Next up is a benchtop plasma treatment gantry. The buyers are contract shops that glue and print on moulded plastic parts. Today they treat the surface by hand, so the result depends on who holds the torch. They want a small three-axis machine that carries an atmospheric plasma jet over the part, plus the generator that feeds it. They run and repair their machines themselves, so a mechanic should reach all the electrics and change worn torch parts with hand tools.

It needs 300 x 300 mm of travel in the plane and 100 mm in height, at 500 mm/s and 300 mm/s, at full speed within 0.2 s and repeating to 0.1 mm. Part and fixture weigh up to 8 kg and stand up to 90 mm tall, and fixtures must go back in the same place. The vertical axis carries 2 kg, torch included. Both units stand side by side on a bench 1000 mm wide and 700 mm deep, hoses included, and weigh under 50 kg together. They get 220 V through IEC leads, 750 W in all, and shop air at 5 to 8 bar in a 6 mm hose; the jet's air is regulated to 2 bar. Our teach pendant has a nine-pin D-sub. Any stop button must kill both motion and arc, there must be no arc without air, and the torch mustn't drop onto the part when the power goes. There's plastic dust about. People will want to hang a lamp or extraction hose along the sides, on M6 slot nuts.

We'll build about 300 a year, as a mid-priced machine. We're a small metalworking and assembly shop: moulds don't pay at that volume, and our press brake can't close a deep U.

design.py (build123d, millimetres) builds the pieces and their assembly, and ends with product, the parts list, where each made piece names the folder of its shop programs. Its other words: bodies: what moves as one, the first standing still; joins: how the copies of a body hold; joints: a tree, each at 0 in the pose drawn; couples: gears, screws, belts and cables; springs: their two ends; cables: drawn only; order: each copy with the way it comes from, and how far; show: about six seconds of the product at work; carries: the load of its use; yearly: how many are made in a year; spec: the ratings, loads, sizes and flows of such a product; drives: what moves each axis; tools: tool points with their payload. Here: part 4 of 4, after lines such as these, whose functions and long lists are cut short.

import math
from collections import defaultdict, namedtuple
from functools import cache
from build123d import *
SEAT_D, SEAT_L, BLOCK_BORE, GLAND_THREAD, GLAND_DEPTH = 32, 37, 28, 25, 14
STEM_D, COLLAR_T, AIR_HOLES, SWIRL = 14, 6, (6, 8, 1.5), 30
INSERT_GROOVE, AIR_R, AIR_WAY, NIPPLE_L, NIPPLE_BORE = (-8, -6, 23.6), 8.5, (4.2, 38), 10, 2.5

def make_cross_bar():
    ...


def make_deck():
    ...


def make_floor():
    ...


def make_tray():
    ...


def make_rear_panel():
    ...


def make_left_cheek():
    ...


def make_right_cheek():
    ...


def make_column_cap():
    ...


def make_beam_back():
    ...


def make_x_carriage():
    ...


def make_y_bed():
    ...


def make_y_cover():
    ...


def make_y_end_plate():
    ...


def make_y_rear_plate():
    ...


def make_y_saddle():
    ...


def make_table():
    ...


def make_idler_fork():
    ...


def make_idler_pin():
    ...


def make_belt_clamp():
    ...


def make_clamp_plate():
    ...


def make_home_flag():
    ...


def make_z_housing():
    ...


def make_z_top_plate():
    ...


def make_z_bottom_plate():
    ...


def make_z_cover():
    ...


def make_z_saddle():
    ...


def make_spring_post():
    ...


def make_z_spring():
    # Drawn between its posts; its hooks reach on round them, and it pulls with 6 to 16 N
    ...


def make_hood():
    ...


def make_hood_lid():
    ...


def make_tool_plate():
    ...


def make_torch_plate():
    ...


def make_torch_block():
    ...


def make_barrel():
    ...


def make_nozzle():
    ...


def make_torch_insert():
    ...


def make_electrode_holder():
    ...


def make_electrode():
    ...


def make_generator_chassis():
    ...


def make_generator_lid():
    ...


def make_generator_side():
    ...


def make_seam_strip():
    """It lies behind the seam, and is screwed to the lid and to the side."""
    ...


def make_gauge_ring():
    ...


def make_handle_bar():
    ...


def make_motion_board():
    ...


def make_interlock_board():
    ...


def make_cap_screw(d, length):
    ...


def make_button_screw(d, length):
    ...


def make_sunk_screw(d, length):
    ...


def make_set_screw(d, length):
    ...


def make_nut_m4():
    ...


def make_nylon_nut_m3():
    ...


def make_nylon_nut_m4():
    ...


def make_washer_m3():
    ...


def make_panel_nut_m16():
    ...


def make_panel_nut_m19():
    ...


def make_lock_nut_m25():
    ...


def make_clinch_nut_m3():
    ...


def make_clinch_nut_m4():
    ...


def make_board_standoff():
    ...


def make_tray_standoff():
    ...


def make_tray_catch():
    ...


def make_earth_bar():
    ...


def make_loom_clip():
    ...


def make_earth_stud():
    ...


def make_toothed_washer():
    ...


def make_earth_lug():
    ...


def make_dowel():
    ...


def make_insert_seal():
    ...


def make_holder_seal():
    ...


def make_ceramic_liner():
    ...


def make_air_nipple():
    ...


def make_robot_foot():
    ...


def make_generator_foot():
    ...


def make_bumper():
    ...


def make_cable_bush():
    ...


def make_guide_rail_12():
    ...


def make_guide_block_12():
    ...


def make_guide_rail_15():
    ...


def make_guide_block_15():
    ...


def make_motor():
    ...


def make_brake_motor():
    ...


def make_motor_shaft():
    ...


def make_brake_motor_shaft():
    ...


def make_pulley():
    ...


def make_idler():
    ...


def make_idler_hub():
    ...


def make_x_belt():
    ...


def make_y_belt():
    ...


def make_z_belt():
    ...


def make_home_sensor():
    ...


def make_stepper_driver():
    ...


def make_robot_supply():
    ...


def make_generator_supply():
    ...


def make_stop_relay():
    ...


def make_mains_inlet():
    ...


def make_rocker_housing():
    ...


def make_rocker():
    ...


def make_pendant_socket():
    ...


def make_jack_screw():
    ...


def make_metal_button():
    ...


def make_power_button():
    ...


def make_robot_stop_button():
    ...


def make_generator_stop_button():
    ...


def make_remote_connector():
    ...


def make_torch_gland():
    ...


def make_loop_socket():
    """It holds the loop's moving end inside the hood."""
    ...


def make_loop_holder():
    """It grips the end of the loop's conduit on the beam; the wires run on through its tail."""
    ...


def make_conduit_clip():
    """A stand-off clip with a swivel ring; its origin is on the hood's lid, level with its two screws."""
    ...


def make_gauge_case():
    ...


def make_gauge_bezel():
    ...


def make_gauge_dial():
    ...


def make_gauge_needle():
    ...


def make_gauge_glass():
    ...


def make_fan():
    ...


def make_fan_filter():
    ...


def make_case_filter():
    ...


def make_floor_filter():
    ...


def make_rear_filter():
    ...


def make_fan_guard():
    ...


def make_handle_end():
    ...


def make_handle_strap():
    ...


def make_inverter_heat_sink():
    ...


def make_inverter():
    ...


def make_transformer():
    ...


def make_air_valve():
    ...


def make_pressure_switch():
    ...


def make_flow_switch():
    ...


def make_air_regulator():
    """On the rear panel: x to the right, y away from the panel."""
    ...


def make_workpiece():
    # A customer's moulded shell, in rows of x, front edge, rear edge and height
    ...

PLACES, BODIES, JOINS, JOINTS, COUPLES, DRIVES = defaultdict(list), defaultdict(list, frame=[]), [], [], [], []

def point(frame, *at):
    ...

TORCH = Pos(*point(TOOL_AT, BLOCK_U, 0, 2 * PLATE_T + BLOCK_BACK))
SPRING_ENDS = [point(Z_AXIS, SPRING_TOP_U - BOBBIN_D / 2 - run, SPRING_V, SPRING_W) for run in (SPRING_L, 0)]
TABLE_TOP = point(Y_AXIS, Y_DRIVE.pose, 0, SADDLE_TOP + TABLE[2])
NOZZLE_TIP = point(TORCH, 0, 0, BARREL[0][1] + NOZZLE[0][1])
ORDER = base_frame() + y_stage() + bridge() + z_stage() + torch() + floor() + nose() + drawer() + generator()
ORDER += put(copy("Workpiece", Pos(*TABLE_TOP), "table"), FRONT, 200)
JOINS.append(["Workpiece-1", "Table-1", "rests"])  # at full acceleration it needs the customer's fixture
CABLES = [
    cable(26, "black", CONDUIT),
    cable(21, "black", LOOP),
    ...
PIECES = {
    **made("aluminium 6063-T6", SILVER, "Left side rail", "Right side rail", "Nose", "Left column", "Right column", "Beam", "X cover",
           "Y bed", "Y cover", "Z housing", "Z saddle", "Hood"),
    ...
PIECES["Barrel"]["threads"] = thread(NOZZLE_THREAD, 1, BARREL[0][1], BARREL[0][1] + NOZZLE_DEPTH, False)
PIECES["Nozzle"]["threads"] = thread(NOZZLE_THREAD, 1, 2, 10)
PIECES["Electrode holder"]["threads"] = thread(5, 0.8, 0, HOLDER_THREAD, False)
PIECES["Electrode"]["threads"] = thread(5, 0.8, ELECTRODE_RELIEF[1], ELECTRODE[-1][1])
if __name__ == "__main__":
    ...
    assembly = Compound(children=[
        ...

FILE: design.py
        PLACES["X carriage"][0] * make_x_carriage(),  # X carriage-1
        PLACES["Y bed"][0] * make_y_bed(),  # Y bed-1
        PLACES["Y cover"][0] * make_y_cover(),  # Y cover-1
        PLACES["Y saddle"][0] * make_y_saddle(),  # Y saddle-1
        PLACES["Z housing"][0] * make_z_housing(),  # Z housing-1
        PLACES["Z saddle"][0] * make_z_saddle(),  # Z saddle-1
        PLACES["Hood"][0] * make_hood(),  # Hood-1
        *[at * make_cross_bar() for at in PLACES["Cross bar"]],  # Cross bar
        PLACES["Y end plate"][0] * make_y_end_plate(),  # Y end plate-1
        PLACES["Y rear plate"][0] * make_y_rear_plate(),  # Y rear plate-1
        PLACES["Table"][0] * make_table(),  # Table-1
        *[at * make_idler_fork() for at in PLACES["Idler fork"]],  # Idler fork
        *[at * make_idler_pin() for at in PLACES["Idler pin"]],  # Idler pin
        *[at * make_belt_clamp() for at in PLACES["Belt clamp"]],  # Belt clamp
        PLACES["Z top plate"][0] * make_z_top_plate(),  # Z top plate-1
        PLACES["Z bottom plate"][0] * make_z_bottom_plate(),  # Z bottom plate-1
        PLACES["Tool plate"][0] * make_tool_plate(),  # Tool plate-1
        PLACES["Torch plate"][0] * make_torch_plate(),  # Torch plate-1
        PLACES["Handle bar"][0] * make_handle_bar(),  # Handle bar-1
        PLACES["Torch block"][0] * make_torch_block(),  # Torch block-1
        PLACES["Left cheek"][0] * make_left_cheek(),  # Left cheek-1
        PLACES["Right cheek"][0] * make_right_cheek(),  # Right cheek-1
        *[at * make_column_cap() for at in PLACES["Column cap"]],  # Column cap
        PLACES["Z cover"][0] * make_z_cover(),  # Z cover-1
        PLACES["Beam back"][0] * make_beam_back(),  # Beam back-1
        PLACES["Deck"][0] * make_deck(),  # Deck-1
        PLACES["Rear panel"][0] * make_rear_panel(),  # Rear panel-1
        PLACES["Hood lid"][0] * make_hood_lid(),  # Hood lid-1
        PLACES["Floor"][0] * make_floor(),  # Floor-1
        PLACES["Tray"][0] * make_tray(),  # Tray-1
        *[at * make_clamp_plate() for at in PLACES["Clamp plate"]],  # Clamp plate
        *[at * make_home_flag() for at in PLACES["Home flag"]],  # Home flag
        PLACES["Gauge ring"][0] * make_gauge_ring(),  # Gauge ring-1
        PLACES["Generator chassis"][0] * make_generator_chassis(),  # Generator chassis-1
        PLACES["Generator lid"][0] * make_generator_lid(),  # Generator lid-1
        PLACES["Generator side"][0] * make_generator_side(),  # Generator side-1
        PLACES["Seam strip"][0] * make_seam_strip(),  # Seam strip-1
        PLACES["Barrel"][0] * make_barrel(),  # Barrel-1
        PLACES["Nozzle"][0] * make_nozzle(),  # Nozzle-1
        *[at * make_spring_post() for at in PLACES["Spring post"]],  # Spring post
        PLACES["Torch insert"][0] * make_torch_insert(),  # Torch insert-1
        PLACES["Electrode holder"][0] * make_electrode_holder(),  # Electrode holder-1
        PLACES["Electrode"][0] * make_electrode(),  # Electrode-1
        PLACES["Z spring"][0] * make_z_spring(),  # Z spring-1
        PLACES["Motion board"][0] * make_motion_board(),  # Motion board-1
        PLACES["Interlock board"][0] * make_interlock_board(),  # Interlock board-1
        *[at * make_cap_screw(5, 16) for at in PLACES["Cap screw M5x16"]],  # Cap screw M5x16
        PLACES["Set screw M4x16"][0] * make_set_screw(4, 16),  # Set screw M4x16-1
        *[at * make_cap_screw(4, 16) for at in PLACES["Cap screw M4x16"]],  # Cap screw M4x16
        *[at * make_cap_screw(3, 8) for at in PLACES["Cap screw M3x8"]],  # Cap screw M3x8
        *[at * make_cap_screw(2, 6) for at in PLACES["Cap screw M2x6"]],  # Cap screw M2x6
        *[at * make_button_screw(3, 5) for at in PLACES["Button screw M3x5"]],  # Button screw M3x5
        *[at * make_set_screw(3, 6) for at in PLACES["Set screw M3x6"]],  # Set screw M3x6
        *[at * make_sunk_screw(3, 8) for at in PLACES["Sunk screw M3x8"]],  # Sunk screw M3x8
        *[at * make_button_screw(4, 16) for at in PLACES["Button screw M4x16"]],  # Button screw M4x16
        *[at * make_button_screw(3, 14) for at in PLACES["Button screw M3x14"]],  # Button screw M3x14
        *[at * make_cap_screw(5, 12) for at in PLACES["Cap screw M5x12"]],  # Cap screw M5x12
        *[at * make_cap_screw(5, 30) for at in PLACES["Cap screw M5x30"]],  # Cap screw M5x30
        *[at * make_cap_screw(3, 6) for at in PLACES["Cap screw M3x6"]],  # Cap screw M3x6
        *[at * make_button_screw(3, 8) for at in PLACES["Button screw M3x8"]],  # Button screw M3x8
        *[at * make_cap_screw(6, 16) for at in PLACES["Cap screw M6x16"]],  # Cap screw M6x16
        *[at * make_sunk_screw(4, 12) for at in PLACES["Sunk screw M4x12"]],  # Sunk screw M4x12
        *[at * make_sunk_screw(3, 12) for at in PLACES["Sunk screw M3x12"]],  # Sunk screw M3x12
        *[at * make_cap_screw(3, 10) for at in PLACES["Cap screw M3x10"]],  # Cap screw M3x10
        *[at * make_cap_screw(3, 16) for at in PLACES["Cap screw M3x16"]],  # Cap screw M3x16
        *[at * make_button_screw(4, 25) for at in PLACES["Button screw M4x25"]],  # Button screw M4x25
        *[at * make_cap_screw(4, 10) for at in PLACES["Cap screw M4x10"]],  # Cap screw M4x10
        *[at * make_set_screw(4, 4) for at in PLACES["Set screw M4x4"]],  # Set screw M4x4
        *[at * make_button_screw(4, 6) for at in PLACES["Button screw M4x6"]],  # Button screw M4x6
        *[at * make_sunk_screw(4, 16) for at in PLACES["Sunk screw M4x16"]],  # Sunk screw M4x16
        *[at * make_cap_screw(3, 12) for at in PLACES["Cap screw M3x12"]],  # Cap screw M3x12
        *[at * make_button_screw(3, 10) for at in PLACES["Button screw M3x10"]],  # Button screw M3x10
        *[at * make_button_screw(4, 8) for at in PLACES["Button screw M4x8"]],  # Button screw M4x8
        *[at * make_button_screw(4, 35) for at in PLACES["Button screw M4x35"]],  # Button screw M4x35
        *[at * make_nut_m4() for at in PLACES["Nut M4"]],  # Nut M4
        *[at * make_nylon_nut_m3() for at in PLACES["Nylon nut M3"]],  # Nylon nut M3
        *[at * make_nylon_nut_m4() for at in PLACES["Nylon nut M4"]],  # Nylon nut M4
        *[at * make_washer_m3() for at in PLACES["Washer M3"]],  # Washer M3
        *[at * make_clinch_nut_m3() for at in PLACES["Clinch nut M3"]],  # Clinch nut M3
        *[at * make_clinch_nut_m4() for at in PLACES["Clinch nut M4"]],  # Clinch nut M4
        *[at * make_board_standoff() for at in PLACES["Board standoff"]],  # Board standoff
        *[at * make_tray_standoff() for at in PLACES["Tray standoff"]],  # Tray standoff
        *[at * make_earth_stud() for at in PLACES["Earth stud"]],  # Earth stud
        *[at * make_dowel() for at in PLACES["Dowel"]],  # Dowel
        PLACES["Insert seal"][0] * make_insert_seal(),  # Insert seal-1
        PLACES["Holder seal"][0] * make_holder_seal(),  # Holder seal-1
        *[at * make_tray_catch() for at in PLACES["Tray catch"]],  # Tray catch
        *[at * make_earth_bar() for at in PLACES["Earth bar"]],  # Earth bar
        *[at * make_loom_clip() for at in PLACES["Loom clip"]],  # Loom clip
        *[at * make_toothed_washer() for at in PLACES["Toothed washer"]],  # Toothed washer
        *[at * make_earth_lug() for at in PLACES["Earth lug"]],  # Earth lug
        *[at * make_panel_nut_m16() for at in PLACES["Panel nut M16"]],  # Panel nut M16
        *[at * make_panel_nut_m19() for at in PLACES["Panel nut M19"]],  # Panel nut M19
        PLACES["Lock nut M25"][0] * make_lock_nut_m25(),  # Lock nut M25-1
        PLACES["Ceramic liner"][0] * make_ceramic_liner(),  # Ceramic liner-1
        PLACES["Air nipple"][0] * make_air_nipple(),  # Air nipple-1
        *[at * make_robot_foot() for at in PLACES["Robot foot"]],  # Robot foot
        *[at * make_generator_foot() for at in PLACES["Generator foot"]],  # Generator foot
        *[at * make_bumper() for at in PLACES["Bumper"]],  # Bumper
        *[at * make_cable_bush() for at in PLACES["Cable bush"]],  # Cable bush
        *[at * make_guide_rail_12() for at in PLACES["Guide rail 12"]],  # Guide rail 12
        *[at * make_guide_block_12() for at in PLACES["Guide block 12"]],  # Guide block 12
        PLACES["Guide rail 15"][0] * make_guide_rail_15(),  # Guide rail 15-1
        *[at * make_guide_block_15() for at in PLACES["Guide block 15"]],  # Guide block 15
        *[at * make_motor() for at in PLACES["Motor"]],  # Motor
        *[at * make_motor_shaft() for at in PLACES["Motor shaft"]],  # Motor shaft
        PLACES["Brake motor"][0] * make_brake_motor(),  # Brake motor-1
        PLACES["Brake motor shaft"][0] * make_brake_motor_shaft(),  # Brake motor shaft-1
        *[at * make_pulley() for at in PLACES["Pulley"]],  # Pulley
        *[at * make_idler() for at in PLACES["Idler"]],  # Idler
        *[at * make_idler_hub() for at in PLACES["Idler hub"]],  # Idler hub
        PLACES["X belt"][0] * make_x_belt(),  # X belt-1
        PLACES["Y belt"][0] * make_y_belt(),  # Y belt-1
        PLACES["Z belt"][0] * make_z_belt(),  # Z belt-1
        *[at * make_home_sensor() for at in PLACES["Home sensor"]],  # Home sensor
        *[at * make_stepper_driver() for at in PLACES["Stepper driver"]],  # Stepper driver
        PLACES["Robot supply"][0] * make_robot_supply(),  # Robot supply-1
        PLACES["Generator supply"][0] * make_generator_supply(),  # Generator supply-1
        *[at * make_stop_relay() for at in PLACES["Stop relay"]],  # Stop relay
        *[at * make_mains_inlet() for at in PLACES["Mains inlet"]],  # Mains inlet
        PLACES["Rocker housing"][0] * make_rocker_housing(),  # Rocker housing-1
        PLACES["Rocker"][0] * make_rocker(),  # Rocker-1
        PLACES["Pendant socket"][0] * make_pendant_socket(),  # Pendant socket-1
        *[at * make_jack_screw() for at in PLACES["Jack screw"]],  # Jack screw
        *[at * make_metal_button() for at in PLACES["Metal button"]],  # Metal button
        PLACES["Power button"][0] * make_power_button(),  # Power button-1
        PLACES["Robot stop button"][0] * make_robot_stop_button(),  # Robot stop button-1
        PLACES["Generator stop button"][0] * make_generator_stop_button(),  # Generator stop button-1
        *[at * make_remote_connector() for at in PLACES["Remote connector"]],  # Remote connector
        *[at * make_torch_gland() for at in PLACES["Torch gland"]],  # Torch gland
        PLACES["Loop socket"][0] * make_loop_socket(),  # Loop socket-1
        PLACES["Loop holder"][0] * make_loop_holder(),  # Loop holder-1
        PLACES["Conduit clip"][0] * make_conduit_clip(),  # Conduit clip-1
        PLACES["Gauge case"][0] * make_gauge_case(),  # Gauge case-1
        PLACES["Gauge bezel"][0] * make_gauge_bezel(),  # Gauge bezel-1
        PLACES["Gauge dial"][0] * make_gauge_dial(),  # Gauge dial-1
        PLACES["Gauge needle"][0] * make_gauge_needle(),  # Gauge needle-1
        PLACES["Gauge glass"][0] * make_gauge_glass(),  # Gauge glass-1
        PLACES["Fan"][0] * make_fan(),  # Fan-1
        PLACES["Fan guard"][0] * make_fan_guard(),  # Fan guard-1
        PLACES["Fan filter"][0] * make_fan_filter(),  # Fan filter-1
        PLACES["Case filter"][0] * make_case_filter(),  # Case filter-1
        PLACES["Floor filter"][0] * make_floor_filter(),  # Floor filter-1
        PLACES["Rear filter"][0] * make_rear_filter(),  # Rear filter-1
        PLACES["Handle strap"][0] * make_handle_strap(),  # Handle strap-1
        *[at * make_handle_end() for at in PLACES["Handle end"]],  # Handle end
        PLACES["Inverter heat sink"][0] * make_inverter_heat_sink(),  # Inverter heat sink-1
        PLACES["Inverter"][0] * make_inverter(),  # Inverter-1
        PLACES["Transformer"][0] * make_transformer(),  # Transformer-1
        PLACES["Air valve"][0] * make_air_valve(),  # Air valve-1
        PLACES["Pressure switch"][0] * make_pressure_switch(),  # Pressure switch-1
        PLACES["Flow switch"][0] * make_flow_switch(),  # Flow switch-1
        PLACES["Air regulator"][0] * make_air_regulator(),  # Air regulator-1
        PLACES["Workpiece"][0] * make_workpiece(),  # Workpiece-1
    ])

product = {
    "name": "Benchtop plasma treatment gantry",
    "yearly": 300,
    "pieces": PIECES,
    "bodies": dict(BODIES),
    "joins": JOINS,
    "joints": JOINTS,
    "couples": COUPLES,
    "drives": DRIVES,
    "springs": [{"copy": "Z spring-1", "from": ["slide", SPRING_ENDS[0]], "to": ["head", SPRING_ENDS[1]]}],
    "tools": [{"on": "Nozzle-1", "at": NOZZLE_TIP, "payload_kg": 2}, {"on": "Table-1", "at": TABLE_TOP, "payload_kg": 8}],
    "carries": [{"on": ["Table-1"], "newtons": 80}],
    "cables": CABLES,
    "order": ORDER,
    "show": [{"move": {"Y": 135, "Z": 20}, "seconds": 0.8},
             {"move": {"X": -120, "Y": -40}, "seconds": 0.9},
             {"move": {"Y": 0, "Z": -34}, "seconds": 0.5},
             {"move": {"X": 110}, "seconds": 1},
             {"move": {"Y": 10}, "seconds": 0.2},
             {"move": {"X": -60}, "seconds": 0.8},
             {"move": {"Y": 20}, "seconds": 0.2},
             {"move": {"X": 110}, "seconds": 0.8},
             {"move": {"Z": 0}, "seconds": 0.4},
             {"move": {"X": 0, "Y": 0}, "seconds": 0.7}],
    "spec": {"grams": 38000, "volts": 220, "watts": 750,
             "flows": [{"of": "air", "bar": 2, "in": point(TORCH, AIR_R, 0, SEAT_L + 9), "out": point(Pos(*NOZZLE_TIP), 0, 0, 2),
                        "bore": AIR_HOLES[2]}]},
}
